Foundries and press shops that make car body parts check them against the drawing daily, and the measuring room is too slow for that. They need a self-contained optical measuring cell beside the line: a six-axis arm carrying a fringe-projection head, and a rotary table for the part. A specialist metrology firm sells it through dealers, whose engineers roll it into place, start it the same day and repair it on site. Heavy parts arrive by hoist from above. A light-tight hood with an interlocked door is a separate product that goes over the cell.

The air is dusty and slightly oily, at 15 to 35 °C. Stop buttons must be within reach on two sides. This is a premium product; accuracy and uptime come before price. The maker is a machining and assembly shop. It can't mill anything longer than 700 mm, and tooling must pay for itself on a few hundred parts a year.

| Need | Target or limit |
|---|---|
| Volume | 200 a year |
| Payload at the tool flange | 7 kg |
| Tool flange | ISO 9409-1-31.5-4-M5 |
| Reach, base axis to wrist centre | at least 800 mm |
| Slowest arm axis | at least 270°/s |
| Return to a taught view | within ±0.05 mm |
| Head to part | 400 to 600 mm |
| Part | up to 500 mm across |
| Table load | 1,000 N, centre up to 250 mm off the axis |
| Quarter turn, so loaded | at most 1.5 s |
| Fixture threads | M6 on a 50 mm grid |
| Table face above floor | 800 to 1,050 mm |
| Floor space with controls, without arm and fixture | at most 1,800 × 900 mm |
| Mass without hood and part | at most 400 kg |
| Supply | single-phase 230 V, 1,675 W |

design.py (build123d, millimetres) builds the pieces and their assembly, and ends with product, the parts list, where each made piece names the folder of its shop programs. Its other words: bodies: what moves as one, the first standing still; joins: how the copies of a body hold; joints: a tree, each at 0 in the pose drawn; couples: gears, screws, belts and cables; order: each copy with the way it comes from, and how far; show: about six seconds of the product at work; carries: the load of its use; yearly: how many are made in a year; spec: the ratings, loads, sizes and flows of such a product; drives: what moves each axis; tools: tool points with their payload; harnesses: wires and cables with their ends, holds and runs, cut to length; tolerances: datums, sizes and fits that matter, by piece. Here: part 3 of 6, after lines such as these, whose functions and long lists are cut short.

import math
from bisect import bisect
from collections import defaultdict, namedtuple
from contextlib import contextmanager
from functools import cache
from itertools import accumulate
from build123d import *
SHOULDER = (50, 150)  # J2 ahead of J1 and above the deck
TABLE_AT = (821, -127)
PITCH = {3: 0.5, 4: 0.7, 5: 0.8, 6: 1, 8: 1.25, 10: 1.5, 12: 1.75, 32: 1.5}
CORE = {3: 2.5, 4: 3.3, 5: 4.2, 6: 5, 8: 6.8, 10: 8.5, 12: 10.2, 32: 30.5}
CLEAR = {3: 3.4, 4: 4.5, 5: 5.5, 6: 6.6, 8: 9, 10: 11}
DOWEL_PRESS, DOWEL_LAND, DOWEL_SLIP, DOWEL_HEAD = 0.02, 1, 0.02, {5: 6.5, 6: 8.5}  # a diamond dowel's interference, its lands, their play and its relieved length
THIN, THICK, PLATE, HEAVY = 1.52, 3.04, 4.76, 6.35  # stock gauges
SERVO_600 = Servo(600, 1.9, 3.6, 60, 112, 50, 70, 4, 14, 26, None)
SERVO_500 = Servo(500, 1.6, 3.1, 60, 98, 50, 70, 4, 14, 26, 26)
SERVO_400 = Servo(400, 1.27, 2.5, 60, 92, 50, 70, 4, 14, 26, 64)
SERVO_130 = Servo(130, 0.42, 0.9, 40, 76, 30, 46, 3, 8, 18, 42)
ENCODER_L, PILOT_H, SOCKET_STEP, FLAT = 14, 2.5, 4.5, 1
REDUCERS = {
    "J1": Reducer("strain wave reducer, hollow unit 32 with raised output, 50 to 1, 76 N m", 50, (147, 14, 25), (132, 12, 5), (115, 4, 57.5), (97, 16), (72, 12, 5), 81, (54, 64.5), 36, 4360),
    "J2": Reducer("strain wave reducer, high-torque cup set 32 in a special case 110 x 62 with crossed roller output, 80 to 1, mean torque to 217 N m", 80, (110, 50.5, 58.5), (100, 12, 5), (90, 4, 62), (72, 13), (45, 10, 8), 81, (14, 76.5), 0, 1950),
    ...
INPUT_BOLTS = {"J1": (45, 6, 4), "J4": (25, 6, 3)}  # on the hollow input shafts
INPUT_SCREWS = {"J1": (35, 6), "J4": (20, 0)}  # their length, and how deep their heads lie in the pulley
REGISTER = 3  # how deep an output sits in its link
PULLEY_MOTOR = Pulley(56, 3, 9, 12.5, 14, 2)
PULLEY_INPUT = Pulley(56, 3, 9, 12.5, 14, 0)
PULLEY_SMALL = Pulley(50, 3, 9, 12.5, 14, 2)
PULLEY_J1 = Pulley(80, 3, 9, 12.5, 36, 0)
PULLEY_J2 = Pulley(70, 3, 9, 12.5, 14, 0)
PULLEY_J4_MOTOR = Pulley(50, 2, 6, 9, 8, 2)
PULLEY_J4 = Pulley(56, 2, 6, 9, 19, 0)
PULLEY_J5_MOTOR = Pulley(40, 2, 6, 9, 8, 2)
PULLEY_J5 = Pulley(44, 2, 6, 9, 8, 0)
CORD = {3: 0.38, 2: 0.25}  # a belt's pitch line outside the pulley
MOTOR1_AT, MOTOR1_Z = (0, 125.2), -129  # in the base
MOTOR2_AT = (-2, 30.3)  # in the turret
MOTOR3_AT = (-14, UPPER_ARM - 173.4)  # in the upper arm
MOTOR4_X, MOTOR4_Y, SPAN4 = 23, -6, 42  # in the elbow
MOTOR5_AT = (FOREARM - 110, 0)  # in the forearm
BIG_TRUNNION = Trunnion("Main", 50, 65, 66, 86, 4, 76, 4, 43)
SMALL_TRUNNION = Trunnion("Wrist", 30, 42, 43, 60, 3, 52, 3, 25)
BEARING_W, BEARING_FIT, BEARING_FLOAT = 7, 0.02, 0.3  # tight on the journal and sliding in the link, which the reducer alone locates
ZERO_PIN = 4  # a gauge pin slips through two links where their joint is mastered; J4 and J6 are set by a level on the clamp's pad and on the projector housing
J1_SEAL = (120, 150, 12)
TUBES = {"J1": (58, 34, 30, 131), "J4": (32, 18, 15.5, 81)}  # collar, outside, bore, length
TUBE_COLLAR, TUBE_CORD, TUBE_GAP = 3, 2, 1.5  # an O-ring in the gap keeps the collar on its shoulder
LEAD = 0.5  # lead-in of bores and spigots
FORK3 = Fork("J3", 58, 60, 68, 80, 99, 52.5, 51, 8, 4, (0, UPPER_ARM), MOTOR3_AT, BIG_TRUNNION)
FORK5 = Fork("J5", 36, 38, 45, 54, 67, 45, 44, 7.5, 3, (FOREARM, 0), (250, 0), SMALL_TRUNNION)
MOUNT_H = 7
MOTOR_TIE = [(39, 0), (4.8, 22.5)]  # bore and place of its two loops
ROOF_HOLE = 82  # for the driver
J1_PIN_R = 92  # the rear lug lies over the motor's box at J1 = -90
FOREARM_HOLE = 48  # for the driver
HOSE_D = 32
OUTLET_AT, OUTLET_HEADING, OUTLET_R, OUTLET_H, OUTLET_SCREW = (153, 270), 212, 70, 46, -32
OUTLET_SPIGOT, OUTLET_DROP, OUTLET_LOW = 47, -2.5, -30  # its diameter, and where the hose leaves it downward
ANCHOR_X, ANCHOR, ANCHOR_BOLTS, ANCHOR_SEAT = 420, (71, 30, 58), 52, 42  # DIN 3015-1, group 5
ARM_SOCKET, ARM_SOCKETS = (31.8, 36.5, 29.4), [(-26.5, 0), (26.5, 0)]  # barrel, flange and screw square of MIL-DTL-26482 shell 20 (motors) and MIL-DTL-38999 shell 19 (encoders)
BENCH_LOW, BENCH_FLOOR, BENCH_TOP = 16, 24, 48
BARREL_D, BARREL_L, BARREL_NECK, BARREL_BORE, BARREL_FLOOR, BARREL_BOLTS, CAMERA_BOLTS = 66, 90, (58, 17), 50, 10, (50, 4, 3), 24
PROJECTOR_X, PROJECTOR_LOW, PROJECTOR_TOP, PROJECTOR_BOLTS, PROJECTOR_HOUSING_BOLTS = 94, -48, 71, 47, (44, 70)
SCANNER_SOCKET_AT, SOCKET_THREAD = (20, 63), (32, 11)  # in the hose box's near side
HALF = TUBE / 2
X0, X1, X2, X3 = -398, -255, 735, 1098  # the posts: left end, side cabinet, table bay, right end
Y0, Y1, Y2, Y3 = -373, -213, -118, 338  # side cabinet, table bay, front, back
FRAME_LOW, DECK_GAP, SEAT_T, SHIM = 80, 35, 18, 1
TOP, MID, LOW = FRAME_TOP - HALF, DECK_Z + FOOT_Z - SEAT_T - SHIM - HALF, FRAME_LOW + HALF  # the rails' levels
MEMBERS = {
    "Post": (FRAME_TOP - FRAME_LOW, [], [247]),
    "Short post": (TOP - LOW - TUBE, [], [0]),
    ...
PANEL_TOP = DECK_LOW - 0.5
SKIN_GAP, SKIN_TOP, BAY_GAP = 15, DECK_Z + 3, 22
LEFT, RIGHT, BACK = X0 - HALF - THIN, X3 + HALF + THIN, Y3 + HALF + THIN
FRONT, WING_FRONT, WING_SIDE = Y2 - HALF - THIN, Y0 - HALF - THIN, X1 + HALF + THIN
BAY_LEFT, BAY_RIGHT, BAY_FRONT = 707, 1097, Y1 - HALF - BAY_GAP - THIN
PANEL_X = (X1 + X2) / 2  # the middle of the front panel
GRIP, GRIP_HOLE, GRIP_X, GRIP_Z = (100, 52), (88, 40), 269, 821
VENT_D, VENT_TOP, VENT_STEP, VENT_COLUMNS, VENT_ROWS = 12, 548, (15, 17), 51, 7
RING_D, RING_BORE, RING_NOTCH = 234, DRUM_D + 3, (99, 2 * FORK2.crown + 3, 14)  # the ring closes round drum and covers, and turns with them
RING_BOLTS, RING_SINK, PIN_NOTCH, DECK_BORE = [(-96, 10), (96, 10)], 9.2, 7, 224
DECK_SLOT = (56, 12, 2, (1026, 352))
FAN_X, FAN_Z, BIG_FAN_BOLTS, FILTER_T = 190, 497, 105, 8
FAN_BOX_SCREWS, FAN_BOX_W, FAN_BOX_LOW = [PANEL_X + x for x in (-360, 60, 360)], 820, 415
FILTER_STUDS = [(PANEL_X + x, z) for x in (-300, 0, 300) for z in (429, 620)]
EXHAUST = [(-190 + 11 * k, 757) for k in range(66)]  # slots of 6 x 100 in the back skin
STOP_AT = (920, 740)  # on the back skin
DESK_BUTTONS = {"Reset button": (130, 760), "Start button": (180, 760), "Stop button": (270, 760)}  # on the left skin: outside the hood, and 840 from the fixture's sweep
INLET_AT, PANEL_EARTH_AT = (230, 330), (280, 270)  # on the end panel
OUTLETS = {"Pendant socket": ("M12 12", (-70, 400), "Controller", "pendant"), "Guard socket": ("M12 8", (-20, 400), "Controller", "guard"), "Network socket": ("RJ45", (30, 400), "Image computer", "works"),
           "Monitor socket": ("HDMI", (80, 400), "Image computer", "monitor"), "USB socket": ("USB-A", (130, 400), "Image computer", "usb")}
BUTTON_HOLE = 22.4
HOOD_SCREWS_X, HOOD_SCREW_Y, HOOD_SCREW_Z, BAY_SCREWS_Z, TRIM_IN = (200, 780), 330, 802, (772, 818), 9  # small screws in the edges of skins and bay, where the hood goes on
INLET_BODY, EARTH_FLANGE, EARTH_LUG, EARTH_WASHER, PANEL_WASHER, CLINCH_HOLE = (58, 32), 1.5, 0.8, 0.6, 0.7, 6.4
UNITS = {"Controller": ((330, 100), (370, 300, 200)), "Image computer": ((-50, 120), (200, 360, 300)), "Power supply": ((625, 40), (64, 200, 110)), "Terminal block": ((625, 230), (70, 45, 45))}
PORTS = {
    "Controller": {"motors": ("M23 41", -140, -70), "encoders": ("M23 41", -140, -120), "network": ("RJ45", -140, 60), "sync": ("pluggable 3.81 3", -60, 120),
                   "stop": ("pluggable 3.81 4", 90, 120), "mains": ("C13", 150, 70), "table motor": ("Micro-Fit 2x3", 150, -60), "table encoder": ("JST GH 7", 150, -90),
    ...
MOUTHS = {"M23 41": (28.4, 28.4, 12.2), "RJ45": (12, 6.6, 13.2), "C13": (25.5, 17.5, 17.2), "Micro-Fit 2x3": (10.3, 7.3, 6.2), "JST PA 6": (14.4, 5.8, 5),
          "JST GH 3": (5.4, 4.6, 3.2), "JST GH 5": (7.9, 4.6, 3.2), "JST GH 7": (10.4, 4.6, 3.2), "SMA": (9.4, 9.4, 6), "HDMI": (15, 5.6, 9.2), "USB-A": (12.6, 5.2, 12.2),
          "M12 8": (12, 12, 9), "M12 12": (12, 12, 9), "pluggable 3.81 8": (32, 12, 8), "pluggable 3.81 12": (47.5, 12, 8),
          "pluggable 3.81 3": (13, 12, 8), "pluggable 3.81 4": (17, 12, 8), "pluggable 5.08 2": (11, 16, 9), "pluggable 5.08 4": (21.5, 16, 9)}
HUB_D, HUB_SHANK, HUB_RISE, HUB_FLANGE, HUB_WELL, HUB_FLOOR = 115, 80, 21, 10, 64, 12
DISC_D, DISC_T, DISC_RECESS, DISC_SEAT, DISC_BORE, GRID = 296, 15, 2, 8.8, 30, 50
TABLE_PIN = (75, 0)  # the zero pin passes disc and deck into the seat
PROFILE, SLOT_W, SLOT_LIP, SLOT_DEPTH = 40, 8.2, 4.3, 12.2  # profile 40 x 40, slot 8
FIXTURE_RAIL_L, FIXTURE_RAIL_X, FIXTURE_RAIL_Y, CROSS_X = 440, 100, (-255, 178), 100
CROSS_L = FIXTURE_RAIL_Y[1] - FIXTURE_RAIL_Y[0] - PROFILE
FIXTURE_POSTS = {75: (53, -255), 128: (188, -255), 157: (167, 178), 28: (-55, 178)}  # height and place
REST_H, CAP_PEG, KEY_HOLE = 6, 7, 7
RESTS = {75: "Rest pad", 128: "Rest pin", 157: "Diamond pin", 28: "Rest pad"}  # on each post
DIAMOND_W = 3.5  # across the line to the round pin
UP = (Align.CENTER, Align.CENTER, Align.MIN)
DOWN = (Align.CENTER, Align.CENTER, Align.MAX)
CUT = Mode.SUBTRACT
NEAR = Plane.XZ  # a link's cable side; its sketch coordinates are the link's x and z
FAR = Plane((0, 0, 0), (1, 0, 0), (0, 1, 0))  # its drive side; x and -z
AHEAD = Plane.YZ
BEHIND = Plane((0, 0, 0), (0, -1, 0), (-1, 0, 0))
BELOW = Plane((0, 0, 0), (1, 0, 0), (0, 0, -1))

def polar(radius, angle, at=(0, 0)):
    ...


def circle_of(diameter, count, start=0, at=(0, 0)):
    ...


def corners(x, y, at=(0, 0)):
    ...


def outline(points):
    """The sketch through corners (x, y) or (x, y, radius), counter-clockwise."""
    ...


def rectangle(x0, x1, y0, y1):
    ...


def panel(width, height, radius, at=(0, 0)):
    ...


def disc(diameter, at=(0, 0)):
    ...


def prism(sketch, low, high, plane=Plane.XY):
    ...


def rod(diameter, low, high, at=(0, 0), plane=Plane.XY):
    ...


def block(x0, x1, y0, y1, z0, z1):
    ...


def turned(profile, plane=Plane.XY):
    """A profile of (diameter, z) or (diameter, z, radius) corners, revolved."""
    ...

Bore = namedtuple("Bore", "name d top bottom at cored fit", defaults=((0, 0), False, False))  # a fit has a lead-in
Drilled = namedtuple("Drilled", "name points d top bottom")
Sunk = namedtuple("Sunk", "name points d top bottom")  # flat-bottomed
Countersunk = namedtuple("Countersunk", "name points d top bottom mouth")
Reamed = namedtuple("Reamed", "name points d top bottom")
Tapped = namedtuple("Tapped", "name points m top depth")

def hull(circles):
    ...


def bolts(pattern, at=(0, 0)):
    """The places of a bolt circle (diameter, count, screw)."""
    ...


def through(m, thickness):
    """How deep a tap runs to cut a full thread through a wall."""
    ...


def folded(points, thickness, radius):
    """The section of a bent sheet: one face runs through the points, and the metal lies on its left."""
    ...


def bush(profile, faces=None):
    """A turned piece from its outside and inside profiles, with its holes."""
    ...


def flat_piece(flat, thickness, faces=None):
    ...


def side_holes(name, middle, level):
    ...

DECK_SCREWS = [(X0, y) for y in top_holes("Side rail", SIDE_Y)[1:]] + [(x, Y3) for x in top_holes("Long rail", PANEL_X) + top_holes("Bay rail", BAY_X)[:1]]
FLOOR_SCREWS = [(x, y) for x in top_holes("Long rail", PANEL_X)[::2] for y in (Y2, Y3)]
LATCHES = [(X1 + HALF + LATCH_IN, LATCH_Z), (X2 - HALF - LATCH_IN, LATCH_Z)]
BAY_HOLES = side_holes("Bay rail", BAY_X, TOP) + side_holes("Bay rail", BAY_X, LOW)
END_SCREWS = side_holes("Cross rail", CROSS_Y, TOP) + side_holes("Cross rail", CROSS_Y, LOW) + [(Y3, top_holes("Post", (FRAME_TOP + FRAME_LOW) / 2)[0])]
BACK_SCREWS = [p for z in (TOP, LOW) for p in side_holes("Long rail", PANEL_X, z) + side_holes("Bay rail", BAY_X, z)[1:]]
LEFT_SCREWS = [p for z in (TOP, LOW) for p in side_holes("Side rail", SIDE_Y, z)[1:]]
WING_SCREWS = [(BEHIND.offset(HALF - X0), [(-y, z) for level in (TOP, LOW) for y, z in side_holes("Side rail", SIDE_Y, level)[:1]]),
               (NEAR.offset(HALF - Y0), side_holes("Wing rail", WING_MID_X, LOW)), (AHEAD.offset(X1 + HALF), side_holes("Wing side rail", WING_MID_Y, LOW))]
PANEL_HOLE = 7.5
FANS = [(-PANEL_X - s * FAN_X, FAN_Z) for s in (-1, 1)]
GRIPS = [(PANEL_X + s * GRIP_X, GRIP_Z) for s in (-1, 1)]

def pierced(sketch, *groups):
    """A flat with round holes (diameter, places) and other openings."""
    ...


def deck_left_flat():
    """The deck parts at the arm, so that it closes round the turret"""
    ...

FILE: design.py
def deck_right_flat():
    step = Y1 - HALF - THIN
    edge = outline([(0.05, FRONT), (BAY_LEFT, FRONT), (BAY_LEFT, BAY_FRONT, 3), (BAY_RIGHT, BAY_FRONT, 3), (BAY_RIGHT, step), (RIGHT, step, 3), (RIGHT, BACK), (0.05, BACK)])
    return pierced(edge, (DECK_BORE, [(0, 0)]), (HUB_D + 6, [TABLE_AT]), (OUTLET_SPIGOT + 0.5, [OUTLET_AT]), (CLINCH_HOLE, [polar(OUTLET_SCREW, OUTLET_HEADING, OUTLET_AT)]),
                   (PANEL_HOLE, [polar(*TABLE_PIN, TABLE_AT)] + [p for p in DECK_SCREWS if p[0] > 0]), panel(*DECK_SLOT))


def make_deck_left():
    return flat_piece(deck_left_flat(), THICK)


def make_deck_right():
    return flat_piece(deck_right_flat(), THICK)


def ring_flat():
    """The J1 zero pin passes a notch at the seam. A half is unscrewed from above and slid aside; its turret cover is then lifted 12 mm and comes away over the deck."""
    return pierced(disc(RING_D), (RING_BORE, [(0, 0)]), panel(*RING_NOTCH), panel(2 * J1_PIN_R + PIN_NOTCH, PIN_NOTCH, 3), rectangle(-RING_D, RING_D, -RING_D, 0.05))


def ring_faces():
    return {"face": (Plane.XY, [Countersunk("lug screws", RING_BOLTS, CLEAR[4], PLATE, -0.5, RING_SINK)])}


def make_base_ring_half():
    return flat_piece(ring_flat(), PLATE, ring_faces())


def vent_holes():
    left = PANEL_X - VENT_STEP[0] * (VENT_COLUMNS - 1) / 2
    return [(left + VENT_STEP[0] * i, VENT_TOP - VENT_STEP[1] * (j + i % 2 / 2)) for i in range(VENT_COLUMNS) for j in range(VENT_ROWS - i % 2)]


# A bent panel lies with its outer face on z = 0, and its flanges fold down. Each is given by its outside edges, and its flanges' outside depths.
Tray = namedtuple("Tray", "x0 x1 y0 y1 left right low high", defaults=(0, 0, 0, 0))
BEND_R = THIN
SKIN_DEPTH = SKIN_GAP - 0.5
FRONT_PANEL = Tray(WING_SIDE + 1, BAY_LEFT - 1, FRAME_LOW, PANEL_TOP, high=12)
WING_PANEL = Tray(LEFT, WING_SIDE, FRAME_LOW, PANEL_TOP, 100, FRONT - WING_FRONT)
BAY_PANEL = Tray(BAY_LEFT, BAY_RIGHT, FRAME_LOW, PANEL_TOP, FRONT - BAY_FRONT, BAY_GAP - 2)
END_PANEL = Tray(Y1 - HALF - THIN, BACK, FRAME_LOW, PANEL_TOP, RIGHT - BAY_RIGHT - 3)
BACK_SKIN = Tray(-RIGHT - 2, SKIN_GAP - LEFT, FRAME_LOW, SKIN_TOP, *[SKIN_DEPTH] * 4)
LEFT_SKIN = Tray(-BACK, 2 - WING_FRONT, FRAME_LOW, SKIN_TOP, *[SKIN_DEPTH] * 4)
FAN_Y = Y2 + HALF + THIN
FAN_BOX = Tray(-PANEL_X - FAN_BOX_W / 2, FAN_BOX_W / 2 - PANEL_X, FAN_BOX_LOW, MID - HALF, *[FAN_Y - FRONT - THIN - FILTER_T + 1] * 4)  # its rim presses 1 mm into the filter
FRONT_PLANE, WING_PLANE, BAY_PLANE, END_PLANE = NEAR.offset(-FRONT), NEAR.offset(-WING_FRONT), NEAR.offset(-BAY_FRONT), AHEAD.offset(RIGHT)
BACK_PLANE, LEFT_PLANE = Plane((0, BACK + SKIN_GAP, 0), (-1, 0, 0), (0, 1, 0)), BEHIND.offset(SKIN_GAP - LEFT)


def tray_face(t):
    """The edges of the face that stays flat."""
    back = BEND_R + THIN
    return t.x0 + back * bool(t.left), t.x1 - back * bool(t.right), t.y0 + back * bool(t.low), t.y1 - back * bool(t.high)


def tray(t, openings, flange_holes=()):
    x0, x1, y0, y1 = tray_face(t)
    with BuildPart() as sheet:
        extrude(pierced(rectangle(x0, x1, y0, y1), *openings), THIN, dir=(0, 0, -1))
        for depth, edge, start, plane, span in ((t.left, t.x0, x0, NEAR, (-y1, -y0)), (t.right, t.x1, x1, NEAR, (-y1, -y0)), (t.low, t.y0, y0, AHEAD, (x0, x1)), (t.high, t.y1, y1, AHEAD, (x0, x1))):
            if depth:
                way = 1 if start > edge else -1
                add(prism(folded([(start + way, 0), (edge, 0), (edge, -depth)][::way], THIN, BEND_R), *span, plane))
        for x, y, depth, d in flange_holes:
            add(rod(d, y - 2 * THIN, y + 2 * THIN, (x, depth), FAR) if y == t.y1 else rod(d, x - 2 * THIN, x + 2 * THIN, (y, -depth), AHEAD), mode=CUT)
    return sheet.part


def front_openings():
    return [(VENT_D, vent_holes()), (PANEL_HOLE, LATCHES + side_holes("Long rail", PANEL_X, LOW)), [panel(*GRIP_HOLE, 5, at) for at in GRIPS]]


def make_front_panel():
    return tray(FRONT_PANEL, front_openings())


WING_OPENINGS = [(PANEL_HOLE, WING_SCREWS[1][1])]
WING_FLANGE_HOLES = [(LEFT, z, -y - WING_FRONT, PANEL_HOLE) for y, z in WING_SCREWS[0][1]] + [(WING_SIDE, z, y - WING_FRONT, PANEL_HOLE) for y, z in WING_SCREWS[2][1]]
BAY_FLANGE_HOLES = [(BAY_RIGHT, z, TRIM_IN + 3, CLEAR[4]) for z in BAY_SCREWS_Z]

BACK_FLANGE_HOLES = [(-x, SKIN_TOP, TRIM_IN, CLEAR[4]) for x in HOOD_SCREWS_X]
LEFT_FLANGE_HOLES = [(-HOOD_SCREW_Y, SKIN_TOP, TRIM_IN, CLEAR[4]), (LEFT_SKIN.x1, HOOD_SCREW_Z, TRIM_IN, CLEAR[4])]
FAN_FLANGE_HOLES = [(-x, FAN_BOX.y1, FAN_Y - Y2, PANEL_HOLE) for x in FAN_BOX_SCREWS]
BAY_OPENINGS = [(PANEL_HOLE, BAY_HOLES[:1] + BAY_HOLES[2:])]
LEFT_OPENINGS = [(PANEL_HOLE, [(-y, z) for y, z in LEFT_SCREWS]), (BUTTON_HOLE, list(DESK_BUTTONS.values()))]


def make_wing_panel():
    return tray(WING_PANEL, WING_OPENINGS, WING_FLANGE_HOLES)


def make_bay_panel():
    return tray(BAY_PANEL, BAY_OPENINGS, BAY_FLANGE_HOLES)


def end_openings():
    return [(PANEL_HOLE, END_SCREWS), (BUTTON_HOLE, [at for _, at, _, _ in OUTLETS.values()]), panel(*(v + 0.4 for v in INLET_BODY), 1, INLET_AT)]


def make_end_panel():
    return tray(END_PANEL, end_openings())


def back_openings():
    return [(PANEL_HOLE, [(-x, z) for x, z in BACK_SCREWS]), (BUTTON_HOLE, [(-STOP_AT[0], STOP_AT[1])]), [panel(6, 100, 2, (-x, z)) for x, z in EXHAUST]]


def make_back_skin():
    return tray(BACK_SKIN, back_openings(), BACK_FLANGE_HOLES)


def make_left_skin():
    return tray(LEFT_SKIN, LEFT_OPENINGS, LEFT_FLANGE_HOLES)


def make_grip():
    """A recessed grip. Two ridges on its long walls snap behind the panel."""
    width, height = (v - 0.5 for v in GRIP_HOLE)
    with BuildPart() as grip:
        extrude(panel(*GRIP, 7), 3)
        chamfer(grip.faces().sort_by(Axis.Z)[-1].edges(), 1.5)
        extrude(panel(width, height, 5), -24)
        for s in (-1, 1):
            ridge = [(s * (height / 2 - 1), -THIN - 0.35), (s * (height / 2 - 1), -7), (s * height / 2, -7), (s * (height / 2 + 1), -THIN - 0.35)]
            add(prism(outline(ridge[::s]), -15, 15, AHEAD))
        add(prism(panel(width - 4, height - 4, 3), -22, 0), mode=CUT)
        add(prism(panel(width - 6, height - 11, 3, (0, -2.5)), 0, 3), mode=CUT)
    return grip.part


KNOB = [(0, 27), (17, 27), (20, 25), (20, 9), (29, 9), (32, 7), (32, 0), (4.5, 0), (4.5, -2), (6, -2), (6, -9.2), (4.4, -10), (0, -10)]


def make_latch_knob():
    with BuildPart() as knob:
        revolve(Plane.XZ * outline([(d / 2, z) for d, z in KNOB[::-1]]), Axis.Z)
    return knob.part


def unit_screws(name, at=None):
    place, (width, depth, _) = UNITS[name]
    return corners(width + 20, depth - 24, at or place)


def floor_flat():
    return pierced(rectangle(X1 + HALF + 10, X2 - HALF - 10, Y2 - 20, Y3 + 20), (PANEL_HOLE, FLOOR_SCREWS), (CLINCH_HOLE, UNIT_SCREWS))


EARTH_AT = (660, 290)
UNIT_SCREWS = [p for name in UNITS for p in unit_screws(name)]


def make_floor_pan():
    return flat_piece(floor_flat(), THICK)


def fan_openings():
    return [(114, FANS), (CLEAR[4], [p for at in FANS for p in corners(BIG_FAN_BOLTS, BIG_FAN_BOLTS, at)])]


def make_fan_plate():
    """Folded to a box behind the filter, so that the fans draw outside air only"""
    return tray(FAN_BOX, fan_openings(), FAN_FLANGE_HOLES)


def filter_flat():
    return pierced(panel(FAN_BOX_W + 12, FAN_BOX.y1 - FAN_BOX_LOW + 6, 5, (PANEL_X, (FAN_BOX.y1 + FAN_BOX_LOW) / 2 - 3)), (10.5, FILTER_STUDS))


def make_filter_mat():
    return flat_piece(filter_flat(), FILTER_T)


# ================================================================ rotary table and fixture
HUB_TOP = HUB_RISE + HUB_FLANGE
DISC_BOLTS = circle_of(97, 8, 22.5)


def table_hub_profile():
    out, shank = REDUCERS["Table"].output[0], HUB_SHANK
    return ([(HUB_D - 1, HUB_TOP), (HUB_D - 0.03, HUB_TOP - LEAD), (HUB_D - 0.03, HUB_RISE), (shank, HUB_RISE), (shank, LEAD - REGISTER), (shank - 1, -REGISTER)],
            [(HUB_WELL + 1, HUB_TOP), (HUB_WELL, HUB_TOP - LEAD), (HUB_WELL, HUB_FLOOR), (24, HUB_FLOOR), (24, 0), (out, 0), (out, LEAD - REGISTER), (out + 1, -REGISTER)])


def table_hub_faces():
    return {"top": (Plane.XY, [Drilled("output screws", bolts(REDUCERS["Table"].out_bolts), CLEAR[6], HUB_FLOOR, -0.5), Tapped("disc screws", DISC_BOLTS, 6, HUB_TOP, through(6, HUB_FLANGE))])}


def make_table_hub():
    return bush(table_hub_profile(), table_hub_faces())


def table_disc_faces():
    grid = [(GRID * i, GRID * j) for i in range(-2, 3) for j in range(-2, 3) if i or j]
    return {"top": (Plane.XY, [Bore("centring bore", DISC_BORE, DISC_T, -0.5, fit=True), Sunk("hub screw heads", DISC_BOLTS, 11, DISC_T, DISC_SEAT), Drilled("hub screws", DISC_BOLTS, CLEAR[6], DISC_SEAT, 0),
                               Tapped("M6 grid", grid + circle_of(DISC_D - 30, 8), 6, DISC_T, through(6, DISC_T)), Reamed("zero pin", [TABLE_PIN], ZERO_PIN, DISC_T, -0.5)]),
            "underside": (BELOW, [Bore("hub register", HUB_D, 0, -DISC_RECESS, fit=True)])}


def make_table_disc():
    return flat_piece(disc(DISC_D), DISC_T, table_disc_faces())


def profile_section():
    """Four T slots round a core that takes an M8 tap."""
    h, s = PROFILE / 2, SLOT_W / 2
    half = [(s, h), (s, h - SLOT_LIP), (10, h - SLOT_LIP), (10, h - 7.2), (5, h - SLOT_DEPTH)]
    side = [(h, h, 4), *half, *[(-x, y) for x, y in half[::-1]]]
    points = []
    for _ in range(4):
        points, side = points + side, [(-y, x, *r) for x, y, *r in side]
    return pierced(outline(points), (CORE[8], [(0, 0)]))


def profile_faces(length, tapped=True, feet=()):
    depth = min(15, length / 2 + 1)
    core = lambda top: [Tapped("core", [(0, 0)], 8, top, depth) if tapped else Reamed("end cap", [(0, 0)], CAP_PEG, top, top - 10)]
    ends = {"top": (Plane.XY, core(length)), "foot": (BELOW, core(0))}
    seat = PROFILE / 2 - SLOT_DEPTH
    return ends | ({"side": (NEAR, [Sunk("screw heads", feet, 11, PROFILE / 2, seat), Drilled("screws", feet, CLEAR[6], seat, -seat - 1)])} if feet else {})


def profile(length, tapped=True, feet=()):
    return flat_piece(profile_section(), length, profile_faces(length, tapped, feet))


CROSS_FEET = [(0, y - FIXTURE_RAIL_Y[0] - PROFILE / 2) for y in (-GRID, GRID)]


def fixture_rail_faces(y):
    """A key reaches each connector screw through the rail."""
    start, floor = FIXTURE_RAIL_X - FIXTURE_RAIL_L / 2, PROFILE / 2 - SLOT_DEPTH
    holes = lambda places: [Drilled("key holes", [(0, x - start) for x in places], KEY_HOLE, floor, -floor - 1)]
    return profile_faces(FIXTURE_RAIL_L, False) | {"side": (AHEAD, holes((-CROSS_X, CROSS_X))), "underside": (NEAR, holes(at[0] for at in FIXTURE_POSTS.values() if at[1] == y))}


def make_near_fixture_rail():
    return flat_piece(profile_section(), FIXTURE_RAIL_L, fixture_rail_faces(FIXTURE_RAIL_Y[0]))


def make_far_fixture_rail():
    return flat_piece(profile_section(), FIXTURE_RAIL_L, fixture_rail_faces(FIXTURE_RAIL_Y[1]))


def make_fixture_cross_rail():
    return profile(CROSS_L, True, CROSS_FEET)


def make_fixture_post_28():
    return profile(28)


def make_fixture_post_75():
    return profile(75)


def make_fixture_post_128():
    return profile(128)


def diamond_post_faces(length):
    return profile_faces(length) | {"top": profile_faces(length, False)["top"]}


def make_fixture_post_157():
    return flat_piece(profile_section(), 157, diamond_post_faces(157))


# A pin has a land of 2 mm, so that the part can tilt on it, and a tip that finds the hole from 3 mm aside.
PIN_HEAD = [(0, 16), (1.5, 16), (8, REST_H + 2), (8, REST_H), (15, REST_H), (15, 0)]
REST_STUD = [(6.2, 0), (6.2, -2.5), (8, -2.5), (8, -12), (6, -13), (0, -13)]
REST_PIN = PIN_HEAD + REST_STUD
REST_PAD = [(0, REST_H), (14, REST_H), (15, REST_H - LEAD), (15, 0)] + REST_STUD
DIAMOND_PIN = PIN_HEAD + [(CAP_PEG + 0.04, 0), (CAP_PEG + 0.04, -8), (CAP_PEG - 1, -9), (0, -9)]


def rest(profile):
    with BuildPart() as pin:
        revolve(Plane.XZ * outline([(d / 2, z) for d, z in profile[::-1]]), Axis.Z)
    return pin.part


def make_rest_pin():
    return rest(REST_PIN)


def make_rest_pad():
    return rest(REST_PAD)


def make_diamond_pin():
    """Relieved toward the round pin, so that it takes an error of 0.6 mm in the pitch of the part's holes."""
    with BuildPart() as pin:
        add(rest(DIAMOND_PIN))
        with Locations(*[(0, side * (DIAMOND_W / 2 + 5), REST_H) for side in (-1, 1)]):
            Box(20, 10, 12, align=UP, mode=CUT)
    return pin.part


def make_workpiece():
    """The customer's die-cast suspension tower, measured from the table's axis and the top of the fixture's rails."""
    wall = lambda points, x0, x1: prism(outline(points), x0, x1, AHEAD)
    ring = lambda x, points: (AHEAD.offset(x) * outline(points)).outer_wire()
    web = lambda points, way: Solid.extrude(Face(Wire.make_polygon(points)), Vector(way))
    notches = [p for y, z in ((-8, 243), (-68, 235), (-127, 229), (-181, 223)) for p in ((y, z), (y - 3, z - 14), (y - 17, z - 16), (y - 21, z - 2))]
    roof = [(-299, 20), (-285, 83), (-242, 83), (-231, 93), (-176, 91), (-168, 99), (-58, 106), (70, 124)]
    with BuildPart() as part:
        add(wall([(-305, 136), (-235, 139), (-69, 153), (110, 168), (110, 186), (15, 186), (43, 231), (92, 283), (78, 291), (33, 250), *notches, (-224, 222), (-232, 213), (-258, 214), (-275, 196)], 166, 170))
        for bead in ([(-196, 142), (-192, 142), (-157, 202), (14, 221), (14, 225), (-160, 206)], [(-52, 158), (-48, 158), (-12, 218), (-16, 218)]):
            add(wall(bead, 169, 172))
        add(web([(169, -305, 136), (169, -275, 196), (62, -290, 92), (62, -294, 84)], (-1, 4, 0)))
        add(Solid.make_loft([ring(76, [(-284, 83), (70, 123), (70, 128), (-284, 88)]), ring(167, [(-298, 138), (100, 170), (100, 175), (-298, 143)])], True))
        add(prism(folded(roof, 4, 3), -40, 28, AHEAD))
        add(prism(folded([(-280, 83), *roof[2:]], 4, 3), 27, 80, AHEAD))
        add(wall([(-298, 20), (-200, 30), (130, 50), (70, 126), (-58, 108), (-176, 93), (-285, 85)], -40, -36))
        for y, z in ((-262, 86), (-205, 95), (-130, 104)):
            add(web([(-38, y, z), (78, y, z), (78, y, z + 2), (-20, y, z + 14)], (0, 3, 0)))
        add(wall([(11, 153), (20, 112), (87, 64), (150, 38), (205, 38), (270, 150), (330, 300), (306, 335), (291, 372), (236, 403), (183, 408), (137, 421), (143, 331, 40), (111, 302), (-1, 207, 8)], -4, 0))
        add(prism(folded([(300, 340), (288, 370), (235, 399), (185, 404)], 3, 6), -2, 34, AHEAD))
        add(prism(folded([(120, 150), (135, 280), (165, 335), (168, 405)], 3, 20), -2, 22, AHEAD))
        add(turned([(96, -2), (76, 34), (68, 34), (86, -2)], Plane((0, 188, 264), (0, 1, 0), (1, 0, 0))))
        for at, d in (((129, 287), 16), ((155, 362), 10), ((188, 264), 60)):
            add(rod(d, -5, 0.5, at, AHEAD), mode=CUT)
        add(Solid.make_loft([ring(-2, [(232, 215), (280, 205), (312, 280), (312, 312), (250, 345), (236, 300)]), ring(165, [(84, 290), (225, 272), (262, 300), (268, 358), (106, 356), (86, 325)]),
                             ring(260, [(74, 287), (181, 282), (211, 295), (209, 328), (96, 324), (67, 305)])], True))
        for y in (112, 160, 205):
            add(web([(160, y + 8, 350), (255, y, 320), (255, y, 327), (160, y + 8, 368)], (0, 3, 0)))
        for y in (238, 262):
            add(rod(12, 150, 182, (y, 362), AHEAD))
        add(wall([(86, 169), (221, 169), (260, 198), (248, 296), (88, 296), (60, 232)], 158, 167))
        for z in (195, 235):
            add(web([(-2, 205, z + 12), (160, 95, z), (160, 240, z), (-2, 280, z + 12)], (0, 0, 3)))
        for (y, z), root, tip in (((111, 192), 160, 265), ((140, 224), 160, 265), ((118, 62), -3, 62), ((-268, 52), -38, 26)):
            axis = Plane((0, y, z), (0, 1, 0), (1, 0, 0))
            add(turned([(0, root), (38, root), (29, tip - 24), (20, tip - 22), (18, tip), (10, tip), (10, tip - 12), (0, tip - 12)], axis))
            for turn in (20, 100, 165) * (root > 0):
                add(axis * Rot(0, 0, turn) * web([(0, -1.5, root + 3), (58, -1.5, root + 3), (12, -1.5, tip - 26), (0, -1.5, tip - 26)], (0, 3, 0)))
        for height, (x, y) in FIXTURE_POSTS.items():
            add(block(x - 21, x + 14 + 40 * (x < 0), y - 14, y + 14, height + REST_H, height + REST_H + 8))
            add(rod(8.4, height + REST_H, height + 18, (x, y)), mode=CUT)
    return part.part


# ================================================================ bought parts, modelled simply
CAP_HEADS = {3: (5.5, 2.5), 4: (7, 3), 5: (8.5, 4), 6: (10, 5), 8: (13, 6), 10: (16, 8)}  # diameter and key
BUTTON_HEADS = {3: (5.7, 2), 4: (7.6, 2.5), 5: (9.5, 3), 6: (10.5, 4), 8: (14, 5)}
SUNK_HEAD = 2.24  # of ISO 10642, in diameters
STANDOFF_FLATS = {3: 5.5, 6: 10}


def hexagon(flats):
    return outline(circle_of(flats / math.cos(math.pi / 6), 6))


def make_cap_screw(m, length):
    head, key = CAP_HEADS[m]
    with BuildPart() as screw:
        add(turned([(0, -length), (m - 0.7, -length), (m, 0.35 - length), (m, 0), (head, 0), (head, 0.9 * m), (0.9 * head, m), (0, m)]))
        add(prism(hexagon(key), 0.45 * m, m), mode=CUT)
    return screw.part


def make_button_screw(m, length):
    head, key = BUTTON_HEADS[m]
    with BuildPart() as screw:
        add(turned([(0, -length), (m - 0.7, -length), (m, 0.35 - length), (m, 0), (head, 0), (head, 0.08 * m), (0.82 * head, 0.33 * m), (1.25 * key, 0.55 * m), (0, 0.55 * m)]))
        add(prism(hexagon(key), 0.22 * m, m), mode=CUT)
    return screw.part


def make_countersunk_screw(m, length):
    head = SUNK_HEAD * m
    with BuildPart() as screw:
        add(turned([(0, -length), (m - 0.7, -length), (m, 0.35 - length), (m, (m - head) / 2), (head, 0), (0, 0)]))
        add(prism(hexagon(BUTTON_HEADS[m][1]), -0.4 * m, 0), mode=CUT)
    return screw.part


def make_set_screw(m, length):
    with BuildPart() as screw:
        add(turned([(0, -length), (m - 0.9, -length), (m, 0.45 - length), (m, 0), (0, 0)]))
        add(prism(hexagon(m / 2), -m / 2, 0), mode=CUT)
    return screw.part


def make_insert(m, length):
    with BuildPart() as insert:
        Cylinder((m + 1) / 2, length, align=DOWN)
        Hole(m / 2)
    return insert.part


def make_dowel(d, length):
    with BuildPart() as dowel:
        Cylinder(d / 2, length, align=UP)
        chamfer(dowel.edges().filter_by(GeomType.CIRCLE), 0.4)
    return dowel.part


def make_diamond_dowel(d, length):
    """Its head bears on two lands, toward y, and leaves the hole free along x."""
    head = DOWEL_HEAD[d]
    with BuildPart() as dowel:
        add(make_dowel(d + DOWEL_PRESS, length))
        with BuildSketch(Plane.XY.offset(length - head)):
            Circle(d)
            half = [(DOWEL_LAND / 2, -d / 2), (0.4 * d, 0), (DOWEL_LAND / 2, d / 2)]
            add(outline(half + [(-x, -y) for x, y in half]) & disc(d - DOWEL_SLIP), mode=CUT)
        extrude(amount=head, mode=CUT)
    return dowel.part


def standoff_threads(m, length):
    """The lengths of the stud and of the tapped hole."""
    return (10, 12) if m == 6 else (3, 5.5) if length < 10 else (6, 7)


def make_standoff(m, length):
    stud, hole = standoff_threads(m, length)
    with BuildPart() as standoff:
        extrude(hexagon(STANDOFF_FLATS[m]), length)
        Cylinder(m / 2, stud, align=DOWN)
        add(rod(m, length - hole, length), mode=CUT)
    return standoff.part


def flatted(d, low, high):
    """A shaft end with a flat toward +x."""
    return rod(d, low, high) - block(d / 2 - FLAT, d, -d, d, low, high)


def servo_layout(s):
    """The body's square, the bore inside it, and where the stator and the brake begin and end."""
    body = s.square - (6 if s.square == 60 else 3)
    back = ENCODER_L - s.length
    brake = back + 0.2 * s.length
    return body, body - (8 if s.square == 60 else 7), (brake + 3, -12), (back + 3, brake)


def servo_sockets(s):
    """The plane of the sockets' mouths, and the power and the encoder plug with their places on it."""
    plane = Plane((s.square / 2 + 0.5, 0, -s.sockets), (0, 1, 0), (1, 0, 0)) if s.sockets else Plane((12, 0, -s.length - 4), (1, 0, 0), (0, 0, -1))
    return plane, [("Micro-Fit 2x3" if s.square == 60 else "JST PA 6", (0, SOCKET_STEP)), ("JST GH 7", (0, -SOCKET_STEP))]


def socket_block(s):
    plane, sockets = servo_sockets(s)
    add(prism(rectangle(-9, 9, -9, 10), -8, 0, plane))
    add([socket_mouth(plug, at, 0, plane) for plug, at in sockets], mode=CUT)


def socket_mouth(plug, at, z, plane=Plane.XY):
    width, height, depth = MOUTHS[plug]
    with BuildPart() as mouth:
        add(prism(disc(width) if plug.startswith(("M23", "M12", "SMA")) else outline(corners(width, height)), -depth, 0))
        if plug == "M23 41":
            add(rod(19, -depth, -1), mode=CUT)
        if plug == "SMA":
            add(rod(4, -depth, 0), mode=CUT)
        if plug == "C13":
            add([block(x - 1, x + 1, y - 2, y + 2, -depth, -2) for x, y in ((-7, -2), (0, 2), (7, -2))], mode=CUT)
    return plane * Pos(*at, z) * mouth.part


def make_servo_housing(s):
    body, bore, _, _ = servo_layout(s)
    flange, back = s.square / 10, ENCODER_L - s.length
    with BuildPart() as housing:
        add(prism(panel(s.square, s.square, s.square * 0.13), -flange, 0))
        add(rod(s.pilot, 0, PILOT_H))
        add(prism(panel(body, body, 1), back, -flange) & rod(s.pcd - CAP_HEADS[s.screw][0] - 1.5, back, 0))
        if s.sockets:
            socket_block(s)
        add(rod(bore, back + 3, -9), mode=CUT)
        Hole(s.shaft / 2 + 0.05)
        add([rod(CLEAR[s.screw], -flange, 0, p) for p in bolts((s.pcd, 4))], mode=CUT)
    return housing.part


def make_servo_stator(s):
    _, bore, (low, high), _ = servo_layout(s)
    gap = 0.6 * bore
    return bush(([(bore - 4, high), (bore - 2, high - 4), (bore, high - 4), (bore, low + 4), (bore - 2, low + 4), (bore - 4, low)],
                 [(gap + 4, high), (gap + 2, high - 4), (gap, high - 4), (gap, low + 4), (gap + 2, low + 4), (gap + 4, low)]))


def make_servo_brake(s):
    _, bore, _, (low, high) = servo_layout(s)
    hole = s.shaft + 2
    return bush(([(bore, high), (bore, low)], [(hole, high), (hole, high - 2), (bore - 5, high - 2), (bore - 5, high - 5), (hole, high - 5), (hole, low)]))


def make_servo_encoder(s):
    d, back = servo_layout(s)[0], -s.length
    with BuildPart() as cap:
        add(turned([(0, back), (d, back, 3), (d, back + ENCODER_L), (d - 4, back + ENCODER_L), (d - 4, back + 6), (0, back + 6)]))
        if not s.sockets:
            socket_block(s)
    return cap.part


def make_servo_rotor(s):
    _, bore, (low, high), (_, brake) = servo_layout(s)
    with BuildPart() as rotor:
        add(rod(s.shaft, 7 - s.length, 4))
        add(flatted(s.shaft, 4, s.shaft_l))
        add(rod(0.6 * bore - 1, low + 3, high - 3))  # magnets
        add(rod(bore - 7, brake - 4.8, brake - 2.2))  # brake disc
        add(rod(0.7 * bore, 7 - s.length, 8 - s.length))  # code disc
    return rotor.part


SERVOS = {"J1": SERVO_500, "J2": SERVO_600, "J3": SERVO_400, "J4": SERVO_130, "J5": SERVO_130, "J6": SERVO_130, "Table": SERVO_400}


def gear_zone(u):
    """Where the teeth lie behind the output face: their back and their front."""
    back = u.body[2] - (14 if u.bore else 3 if u.shaft[1] else 2 * u.bolts[2] + 1)
    return -back, min(0.16 * u.teeth, back - u.output[1] - 2.5) - back


def hollow_shaft_d(u):
    return round(1.23 * u.bore)


def make_reducer_housing(joint):
    """The circular spline or pin ring, with the flange, the output bearing's outer ring and the input cover."""
    u, servo = REDUCERS[joint], SERVOS[joint]
    (flange, front, back), screw = u.flange, u.bolts[2]
    with BuildPart() as housing:
        add(rod(u.body[0], -u.body[2], -u.body[1]))
        chamfer(housing.edges().filter_by(GeomType.CIRCLE), LEAD)
        add(rod(flange, -back, -front))
        add([rod(CLEAR[screw], -back, -front, p) for p in bolts(u.bolts)], mode=CUT)
        add(rod(u.output[0] + 0.2, -u.output[1] - 0.2, 0), mode=CUT)
        add(rod(u.teeth + 0.6, gear_zone(u)[0] - 0.3, -u.output[1] - 0.2), mode=CUT)
        Hole((hollow_shaft_d(u) or u.shaft[0]) / 2 + (0.05 if u.shaft[1] else 2))
        if joint == "J6":
            add([rod(6, -front - 3.2, 0, p) for p in bolts(u.bolts)], mode=CUT)
        if not u.shaft[1]:  # the motor is bolted straight on
            add(rod(servo.pilot, -u.body[2], PILOT_H + 0.5 - u.body[2]), mode=CUT)
            add([rod(servo.screw, -u.body[2], 2 * servo.screw - u.body[2], p) for p in bolts((servo.pcd, 4))], mode=CUT)
    return housing.part


def output_thread(u):
    return min(2 * u.out_bolts[2] + 0.5, u.output[1] - 0.5)


def make_reducer_output(joint):
    """The output flange, which is the bearing's inner ring, with the flexspline or the cycloid carrier."""
    u = REDUCERS[joint]
    (d, thick), wall = u.output, 18 if joint == "Table" else 0.8
    with BuildPart() as output:
        add(turned([(0, -thick - 1.5), (u.teeth - 2 * wall, -thick - 1.5), (u.teeth - 2 * wall, gear_zone(u)[0]), (u.teeth, gear_zone(u)[0]), (u.teeth, -thick - 0.5), (0.75 * u.teeth, -thick - 0.5),
                    (0.75 * u.teeth, -thick), (d, -thick), (d, -LEAD), (d - 2 * LEAD, 0), (0, 0)]))
        add([rod(u.out_bolts[2], -output_thread(u), 0, p) for p in bolts(u.out_bolts)], mode=CUT)
        if u.bore:
            Hole(hollow_shaft_d(u) / 2 + 0.45)
        if joint == "J6":
            add(rod(24, -2.5, 0), mode=CUT)
    return output.part


def make_reducer_input(joint):
    """The wave generator or crank, on its shaft."""
    u = REDUCERS[joint]
    (low, high), (d, end) = gear_zone(u), u.shaft
    with BuildPart() as shaft:
        add(rod(u.teeth - (36.6 if joint == "Table" else 2.2), low, high))
        if u.bore:
            add(rod(hollow_shaft_d(u), -end, 1))
            add(rod(d, -end, -u.body[2] - 0.4))
            add([rod(INPUT_BOLTS[joint][2], -end, 5.5 - end, p) for p in bolts(INPUT_BOLTS[joint])], mode=CUT)
            Hole(u.bore / 2)
        elif end:
            add(rod(d, -u.body[2], low))
            add(flatted(d, -end, -u.body[2]))
        else:
            add(flatted(d, low, high), mode=CUT)
    return shaft.part


def pitch_r(p):
    return p.teeth * p.pitch / (2 * math.pi)


def make_pulley(p, hollow=None):
    """A timing pulley with a flat in its bore and a set screw; that of a hollow joint is bolted to its sleeve."""
    r = pitch_r(p) - CORD[p.pitch]
    with BuildPart() as pulley:
        with BuildSketch():
            Circle(r)
            with PolarLocations(r - 0.1 * p.pitch, p.teeth):
                Circle(0.3 * p.pitch, mode=CUT)
        extrude(amount=p.length)
        if p.flange:
            add([rod(2 * (r + p.flange), z, z + 1) for z in (0, p.length - 1)])
        if hollow:
            screw, sunk = INPUT_BOLTS[hollow][2], INPUT_SCREWS[hollow][1]
            Hole(p.bore / 2)
            with Locations(*[(*at, p.length) for at in bolts(INPUT_BOLTS[hollow])]):
                Hole(CLEAR[screw] / 2)
                if sunk:
                    Hole(screw, sunk)
        else:
            add(flatted(p.bore, 0, p.length), mode=CUT)
            add(rod(4, 0, r + 1, (0, p.length / 2), AHEAD), mode=CUT)
    return pulley.part


BELTS = {"J1": (PULLEY_J1, PULLEY_SMALL, math.hypot(*MOTOR1_AT)), "J2": (PULLEY_J2, PULLEY_SMALL, math.dist(SHOULDER, MOTOR2_AT)),
         "J3": (PULLEY_INPUT, PULLEY_MOTOR, math.dist(FORK3.at, MOTOR3_AT)), "J4": (PULLEY_J4, PULLEY_J4_MOTOR, SPAN4), "J5": (PULLEY_J5, PULLEY_J5_MOTOR, math.dist(FORK5.at, MOTOR5_AT))}


def make_belt(joint):
    """Drawn without its teeth"""
    driven, driver, span = BELTS[joint]
    loop = lambda out: hull([(0, 0, pitch_r(driven) + out), (span, 0, pitch_r(driver) + out)])
    with BuildPart() as belt:
        extrude(loop(0.27 * driven.pitch), driven.belt / 2, both=True)
        extrude(loop(-CORD[driven.pitch]), driven.belt / 2, both=True, mode=CUT)
    return belt.part


def make_bearing_outer(pin):
    """The outer ring, with the balls and seals."""
    race = pin.journal + 5
    return bush(([(pin.bearing - 0.6, BEARING_W), (pin.bearing, BEARING_W - 0.3), (pin.bearing, 0.3), (pin.bearing - 0.6, 0)],
                 [(pin.bearing - 5, BEARING_W), (pin.bearing - 5, 6.5), (race + 0.1, 6.5), (race + 0.1, 5), (race - 1.4, 3.5), (race + 0.1, 2), (race + 0.1, 0.5), (pin.bearing - 5, 0.5), (pin.bearing - 5, 0)]))


def make_bearing_inner(pin):
    race = pin.journal + 5
    return bush(([(race, BEARING_W), (race, 5), (race - 1.5, 3.5), (race, 2), (race, 0)], [(pin.journal + 1, BEARING_W), (pin.journal, BEARING_W - LEAD), (pin.journal, LEAD), (pin.journal + 1, 0)]))


def make_j1_seal():
    d, outside, width = J1_SEAL
    return bush(([(outside, width), (outside, 0)], [(d + 5, width), (d - 1, 4), (d + 3, 3), (d + 7, width - 2.5), (outside - 4, width - 2.5), (outside - 4, 0)]))


def make_plug(d):
    """A rubber plug for a driver's hole."""
    with BuildPart() as plug:
        add(turned([(0, -1), (d - 6, -1), (d - 6, -4.5), (d - 1, -4.5), (d + 2, -3), (d + 2, 0), (d + 6, 0), (d + 4, 1.2), (0, 1.2)]))
    return plug.part


def make_tie_mount():
    """A screwed saddle. The harness lies on it along x, and the tie passes through it."""
    with BuildPart() as mount:
        add(block(-5, 13, -5, 5, 0, MOUNT_H))
        add(block(5, 10.5, -5, 5, 2.5, MOUNT_H - 2), mode=CUT)
        with Locations((0, 0, MOUNT_H)):
            CounterBoreHole(CLEAR[3] / 2, 3.1, MOUNT_H - 3)
    return mount.part


def make_tie_base():
    """A self-adhesive saddle."""
    with BuildPart() as base:
        extrude(panel(19, 19, 2), 2)
        add(block(-5, 5, -5, 5, 0, MOUNT_H))
        add(block(-2.75, 2.75, -5, 5, 2.5, MOUNT_H - 2), mode=CUT)
    return base.part


def make_arm_socket():
    shell, flange, square = ARM_SOCKET
    with BuildPart() as socket:
        extrude(panel(flange, flange, 3), 3)
        add(rod(shell, -8, 20))
        add(socket_mouth("M23 41", (0, 0), 20), mode=CUT)
        with Locations(*corners(square, square)):
            Hole(CLEAR[3] / 2)
    return socket.part


def make_hose_anchor():
    """Both halves are drawn as one"""
    with BuildPart() as clamp:
        extrude(panel(*ANCHOR[:2], 4), ANCHOR[2])
        add(rod(HOSE_D, -ANCHOR[1], ANCHOR[1], (0, ANCHOR[2] / 2), NEAR), mode=CUT)
        with Locations(*[(side * ANCHOR_BOLTS / 2, 0, ANCHOR[2]) for side in (-1, 1)]):
            CounterBoreHole(CLEAR[6] / 2, 5.5, ANCHOR[2] - ANCHOR_SEAT)
    return clamp.part


def make_motor_tie():
    """One loop goes round the J6 motor and the other round its wires."""
    with BuildPart() as tie:
        with BuildSketch():
            add([disc(d + 2, (x, 0)) for d, x in MOTOR_TIE])
            add([disc(d, (x, 0)) for d, x in MOTOR_TIE], mode=CUT)
        extrude(amount=2.4, both=True)
    return tie.part


def make_scanner_socket():
    """A hose coupling, M32 x 1.5, with contacts for supply and data."""
    m, length = SOCKET_THREAD
    with BuildPart() as socket:
        add(turned([(0, -length), (m, -length), (m, 0), (39, 0), (39, 4), (36, 38), (33, 38), (33, 4), (0, 4)]))
    return socket.part


def make_nut(thread, flats, height):
    with BuildPart() as nut:
        extrude(hexagon(flats), height)
        Hole(thread / 2)
    return nut.part


C_MOUNT = (25.4, 38, 42)  # 1"-32 UN, and where it begins and ends in the camera
CAMERA_PORTS = [("JST GH 3", (-6.5, 0)), ("SMA", (4.5, 0))]  # supply and trigger; data


def make_camera():
    with BuildPart() as camera:
        extrude(panel(33, 33, 2), 42)
        add([rod(3, 0, 7, p) for p in corners(CAMERA_BOLTS, CAMERA_BOLTS)], mode=CUT)
        add([*(socket_mouth(plug, at, 0, BELOW) for plug, at in CAMERA_PORTS), rod(C_MOUNT[0], C_MOUNT[1] - 4, C_MOUNT[2])], mode=CUT)
    return camera.part


def make_lens():
    with BuildPart() as lens:
        add(turned([(0, 42), (30, 42), (30, 48), (46, 54), (46, 82), (52, 82), (52, 88), (51, 89), (51, 110), (52, 111), (52, 122), (50, 123), (46, 123), (44, 116), (0, 119)]))
        add(rod(*C_MOUNT))
    return lens.part


def make_projector():
    top = PROJECTOR_TOP - BENCH_FLOOR
    with BuildPart() as projector:
        extrude(panel(56, 56, 4), 5)
        extrude(panel(38, 44, 2), top)
        add(turned([(0, -80), (42, -78), (44, -84), (50, -84), (50, 0), (0, 0)]))
        add([rod(CLEAR[3], 0, 5, p) for p in corners(PROJECTOR_BOLTS, PROJECTOR_BOLTS)], mode=CUT)
        add([rod(3, top - 7, top, (0, y)) for y in (-14, 14)], mode=CUT)
        add([block(-4.1, 4.1, 17.3, 22, 33.5, 38.5), socket_mouth("JST GH 5", (0, 36), 22, NEAR)], mode=CUT)
    return projector.part


def make_fan(size, depth, square, screw):
    with BuildPart() as fan:
        extrude(panel(size, size, size / 12), depth)
        Hole(0.47 * size)
        with Locations(*corners(square, square)):
            Hole(screw / 2)
        Cylinder(0.2 * size, 0.2 * depth, align=UP)
        with PolarLocations(0.33 * size, 4):
            Box(0.32 * size, 0.04 * size, 0.15 * depth, align=UP)
    return fan.part


def make_impeller(size, depth):
    with BuildPart() as impeller:
        add(rod(0.4 * size, 0.2 * depth, 0.95 * depth))
        with Locations((0, 0, 0.57 * depth)):
            with PolarLocations(0.31 * size, 7):
                Box(0.27 * size, 0.2 * size, 0.8, rotation=(32, 0, 0))
    return impeller.part

def make_unit(name):
    """A cased unit on two mounting ears."""
    width, depth, height = UNITS[name][1]
    with BuildPart() as unit:
        extrude(panel(width, depth, 4), height)
        extrude(panel(width + 36, depth - 8, 3), 2)
        with Locations(*unit_screws(name, (0, 0))):
            Hole(CLEAR[5] / 2)
        if name in PORTS:
            add([socket_mouth(plug, at, height) for plug, *at in PORTS[name].values()], mode=CUT)
            with Locations(NEAR.offset(depth / 2) * Pos(0, height / 2)):
                with GridLocations(0, height / 10, 1, 7):
                    Box(0.7 * width, 4, 4, mode=CUT)
    return unit.part


def make_castor():
    """A levelling castor, standing on its pad."""
    high = FRAME_LOW - 2 * HEAVY
    with BuildPart() as castor:
        add(turned([(0, 0), (50, 0), (50, 9), (20, 14), (20, 30), (56, 30), (56, 38), (44, 40), (44, high), (12, high), (12, high + 15), (0, high + 15)]))
        add(block(0, 62, -17, 17, 32, high - 8))
        add(rod(46, -12, 12, (52, 28), NEAR))
    return castor.part


def make_stop_button():
    with BuildPart() as button:
        add(turned([(0, -14), (22, -14), (22, 0), (30, 0), (30, 12), (24, 12), (24, 17), (40, 19), (40, 30, 5), (0, 32)]))
    return button.part


def make_stop_contacts():
    with BuildPart() as contacts:
        add(block(-15, 15, -20, 20, -48, -THIN))
        add(rod(22, -15, 0), mode=CUT)
    return contacts.part


def make_push_button():
    with BuildPart() as button:
        add(turned([(0, -14), (22, -14), (22, 0), (30, 0), (29, 10), (24, 10), (24, 9), (0, 9)]))
    return button.part


def make_panel_socket(name):
    """A socket for a 22 mm hole, with its lead moulded on."""
    with BuildPart() as socket:
        add(turned([(0, -24), (18, -24), (18, -12), (22, -12), (22, 0), (30, 0), (29, 6), (0, 6)]))
        add(socket_mouth(OUTLETS[name][0], (0, 0), 6), mode=CUT)
    return socket.part


def make_deck_stud():
    with BuildPart() as stud:
        Cylinder(5, DECK_GAP, align=UP)
        add(rod(6, DECK_GAP - 12, DECK_GAP), mode=CUT)
    return stud.part


def make_filter_stud():
    with BuildPart() as stud:
        Cylinder(5, FILTER_T - 0.5, align=UP)
        Cylinder(2, FILTER_T + 6, align=UP)
    return stud.part


def make_knurled_nut():
    """Drawn without its knurl"""
    return bush(([(10, 4), (10, 3.5), (16, 3.5), (16, 0)], [(4, 4), (4, 0)]))


def make_mains_inlet():
    """IEC 60320 C20 with switch and fuse, snapped into its cut-out."""
    width, height = INLET_BODY
    with BuildPart() as inlet:
        extrude(panel(width + 4, height + 4, 2), 2.5)
        extrude(panel(width, height, 1.5), -24)
        for s in (-1, 1):
            root, tip = s * (height / 2 - 0.5), s * (height / 2 + 0.9)
            add(prism(outline([(root, -THIN - 0.3), (root, -8), (tip, -THIN - 0.3)][::s]), -18, -2, AHEAD))
        add(prism(panel(29, 21, 3, (-10, 0)), -19, 3), mode=CUT)
        add([block(x - 2.5, x + 2.5, y - 1, y + 1, -19, -3) for x, y in ((-16.5, -4), (-3.5, -4), (-10, 4))])
        add(block(14, 25, -9, 9, 0, 6))
    return inlet.part


def make_earth_stud():
    with BuildPart() as stud:
        Cylinder(6, EARTH_FLANGE, align=UP)
        Cylinder(2.5, 12, align=UP)
    return stud.part


def make_washer(bore, outside, thickness):
    """A shim, or a lock washer drawn without its teeth"""
    with BuildPart() as washer:
        Cylinder(outside / 2, thickness, align=UP)
        Hole(bore / 2)
    return washer.part


def make_clinch_nut():
    with BuildPart() as nut:
        Cylinder(4.35, 2, align=UP)
        Cylinder(CLINCH_HOLE / 2, 0.9, align=DOWN)
        Hole(2.5)
    return nut.part


def make_tube_ring(joint):
    with BuildPart() as ring:
        Torus((TUBES[joint][0] - TUBE_CORD) / 2, TUBE_CORD / 2)
    return ring.part


def make_end_cap():
    with BuildPart() as cap:
        extrude(panel(PROFILE, PROFILE, 4), 3)
        chamfer(cap.faces().sort_by(Axis.Z)[-1].edges(), 0.8)
        Cylinder(CAP_PEG / 2 - 0.4, 8.5, align=DOWN)
        add([rod(CAP_PEG + 0.08, z - 1.5, z) for z in (-1, -3.5, -6)])  # ribs, drawn as they sit crushed in the bore
    return cap.part


# ================================================================ the pieces
YELLOW, BLACK, WHITE, DARK = "#f7dc10 paint", "#1c1c1e paint", "#f0f0f2 paint", "#2a2a2c paint"
PIECES = {}


def made(names, material, finish, **more):
    for name in names.split(", "):
        PIECES[name] = {"folder": name.lower().replace(" ", "_"), "material": material, "finish": finish, **more}


def bought(name, sold_as, material, finish, grams, threads=(), **more):
    PIECES[name] = {"bought": sold_as, "material": material, "finish": finish, "grams": round(grams, 1), **({"threads": list(threads)} if threads else {}), **more}


def thread(m, a, b, male=False, pitch=None):
    return {"male": male, "d": m, "pitch": pitch or PITCH[m], "from": list(a), "to": list(b)}


def tapped(m, points, z0, z1):
    return [thread(m, (*p, z0), (*p, z1)) for p in points]


made("Turret, Upper arm, Elbow housing, Forearm, Wrist housing", "aluminium A356", YELLOW)
made("Base", "aluminium A356", DARK)
made("Turret belt cover, Turret cable cover, Upper arm cover, Forearm cover", "PC-ABS", YELLOW)
made("Elbow cover", "PA12", YELLOW)
made("Turret gasket, Upper arm gasket, Forearm gasket, Elbow gasket", "rubber NBR", "#d9bf10 rubber")
made("Main trunnion, Wrist trunnion, J1 input sleeve, J4 input sleeve, Table hub, Hose clamp base, Hose clamp cap, Base ring half", "aluminium 6061-T6", "aluminium")
made("Scanner adapter, Hose box, Optical bench, Projector housing, Tripod block, Camera barrel", "aluminium 6061-T6", DARK)
made("Table disc", "aluminium 6061-T6", "#404042 paint")
made("Connector plate, Battery plate", "aluminium 5052-H32", "aluminium")
made("J1 cable tube, J1 coil floor, J4 cable tube, J3 coil hub, J5 coil hub, Hose liner", "acetal (POM)", "white plastic")
made("J1 coil case, J4 coil hub", "PA12", "white plastic")
made("Pressure ring, Tool flange", "steel C45", "blackened steel")
made("J1 seal ring", "bearing steel 100Cr6", "ground steel")
made("Motor plate, Small motor plate, J4 motor plate, J4 hub stay, Floor pan, Seat cover", "mild steel S235", "zinc steel")
made("Hose plate", "steel DC01", "#0c0c0c paint")
made("Battery board, Scanner board", "FR4", "green")
made("Scanner shell, Grip", "PA12", DARK)
made("Hose outlet", "PA12", BLACK)
made(", ".join(MEMBERS) + ", Front bar, Deck bar, Panel ledge, Foot plate, Arm seat, Table seat", "mild steel S235", BLACK)
made("Deck left, Deck right, Front panel, Wing panel, Bay panel, End panel, Fan plate", "steel DC01", BLACK)
made("Back skin, Left skin", "steel DC01", WHITE)
made("Filter mat", "felt", "#c8c8c8 felt")
made("Latch knob", "stainless steel 303", "#505052 paint", threads=[thread(6, (0, 0, -2), (0, 0, -10), True)])
made("Heat sink, Near fixture rail, Far fixture rail, Fixture cross rail", "aluminium 6063-T6", "aluminium")
made("Diamond pin", "stainless steel 303", "stainless steel")
made("Rest pin, Rest pad", "stainless steel 303", "stainless steel", threads=[thread(8, (0, 0, -2.5), (0, 0, -13), True)])
for height in FIXTURE_POSTS:
    made(f"Fixture post {height}", "aluminium 6063-T6", "aluminium", threads=[thread(8, (0, 0, height), (0, 0, height - 14)), thread(8, (0, 0, 0), (0, 0, 14))][RESTS[height] == "Diamond pin":])

SERVO_PARTS = {"housing": ("aluminium", "black paint", 0.27), "stator": ("laminated steel and copper", "copper", 0.31), "brake": ("steel", "zinc steel", 0.14),
               "encoder": ("plastic and FR4", "red plastic", 0.04), "rotor": ("steel with magnets", "bright steel", 0.24)}
for servo, grams in ((SERVO_600, 1550), (SERVO_500, 1350), (SERVO_400, 1250), (SERVO_130, 380)):
    for part, (material, finish, share) in SERVO_PARTS.items():
        bought(f"Servo {servo.watts} W {part}", f"AC servo motor {servo.watts} W, 200 V, {servo.torque} N m, 6000 rpm, {servo.square} square, with 24 V brake and absolute encoder", material, finish, grams * share)
for joint, u in REDUCERS.items():
    servo, shares = SERVOS[joint], (0.53, 0.43, 0.04) if joint == "Table" else (0.68, 0.19, 0.13) if u.bore else (0.5, 0.31, 0.19)
    bought(f"{joint} reducer housing", u.name, "alloy steel", "grey steel", shares[0] * u.grams, [] if u.shaft[1] else tapped(servo.screw, bolts((servo.pcd, 4)), -u.body[2], 2 * servo.screw - u.body[2]))
    bought(f"{joint} reducer output", u.name, "bearing steel", "bright steel", shares[1] * u.grams, tapped(u.out_bolts[2], bolts(u.out_bolts), 0, -output_thread(u)))
    bought(f"{joint} reducer input", u.name, "alloy steel", "bright steel", shares[2] * u.grams, tapped(INPUT_BOLTS[joint][2], bolts(INPUT_BOLTS[joint]), -u.shaft[1], 5.5 - u.shaft[1]) if u.bore else [])
PIECES["J6 reducer housing"]["finish"] = "blackened steel"
PULLEYS = {PULLEY_MOTOR: "Motor pulley", PULLEY_SMALL: "Small motor pulley", PULLEY_INPUT: "Input pulley", PULLEY_J2: "J2 input pulley", PULLEY_J4_MOTOR: "J4 motor pulley", PULLEY_J5_MOTOR: "J5 motor pulley", PULLEY_J5: "J5 input pulley"}
for p, name in PULLEYS.items():
    bought(name, f"timing pulley {p.pitch} mm, {p.teeth} teeth, {p.belt} mm belt, bore {p.bore} with flat", "aluminium 6061", "aluminium", 0.0085 * (pitch_r(p) ** 2 - p.bore**2 / 4) * p.length,
           [thread(4, (p.bore / 2 - FLAT, 0, p.length / 2), (pitch_r(p) - 1, 0, p.length / 2))])
for joint in INPUT_BOLTS:
    p = BELTS[joint][0]
    bought(f"{joint} input pulley", f"timing pulley {p.pitch} mm, {p.teeth} teeth, {p.belt} mm belt, bore {p.bore}, six screw holes", "aluminium 6061", "aluminium", 0.0085 * (pitch_r(p) ** 2 - p.bore**2 / 4) * p.length)
for joint, (driven, driver, span) in BELTS.items():
    teeth = round((2 * span + (pitch_r(driven) - pitch_r(driver)) ** 2 / span) / driven.pitch + (driven.teeth + driver.teeth) / 2)
    bought(f"{joint} belt", f"timing belt round-tooth {driven.pitch} mm, {driven.belt} wide, endless, {teeth * driven.pitch} long, {teeth} teeth", "rubber", "black rubber", 0.0022 * teeth * driven.pitch * driven.belt)
for pin, grams in ((BIG_TRUNNION, 52), (SMALL_TRUNNION, 26)):
    for ring, share in (("outer", 0.6), ("inner", 0.4)):
        bought(f"{pin.name} bearing {ring}", f"thin section bearing {pin.journal} x {pin.bearing} x {BEARING_W}, radial, sealed", "bearing steel", "ground steel", grams * share)
bought("J1 seal", "rotary shaft seal 120 x 150 x 12, type A, nbr", "rubber", "black rubber", 135)
bought("Turret plug", f"rubber hole plug {ROOF_HOLE}", "rubber", "#f7dc10 rubber", 14)
bought("Forearm plug", f"rubber hole plug {FOREARM_HOLE}", "rubber", "#f7dc10 rubber", 8)
bought("Tie mount", "screwed cable tie mount 18 x 10, M3", "pa6", "white plastic", 1)
bought("Motor tie", "double-loop cable tie 4.8 x 200, heat resistant to 150 C", "pa46", "grey plastic", 1.2)
bought("Tie base", "self-adhesive cable tie mount 19 x 19", "abs", "white plastic", 1.1)
bought("Arm socket", "circular flange socket MIL-DTL-26482, shell 20, 41 crimp pins of size 20 for AWG24 to AWG20, 600 V, keyed", "aluminium", "nickel", 45)
bought("Encoder socket", "circular flange socket MIL-DTL-38999 III, insert 19-35, crimp pins of size 22D for AWG28 to AWG22, keyed", "aluminium", "nickel", 45)
bought("Hose anchor", f"pipe clamp DIN 3015-1, group 5, for {HOSE_D} mm, ribbed", "pp", "green plastic", 30)
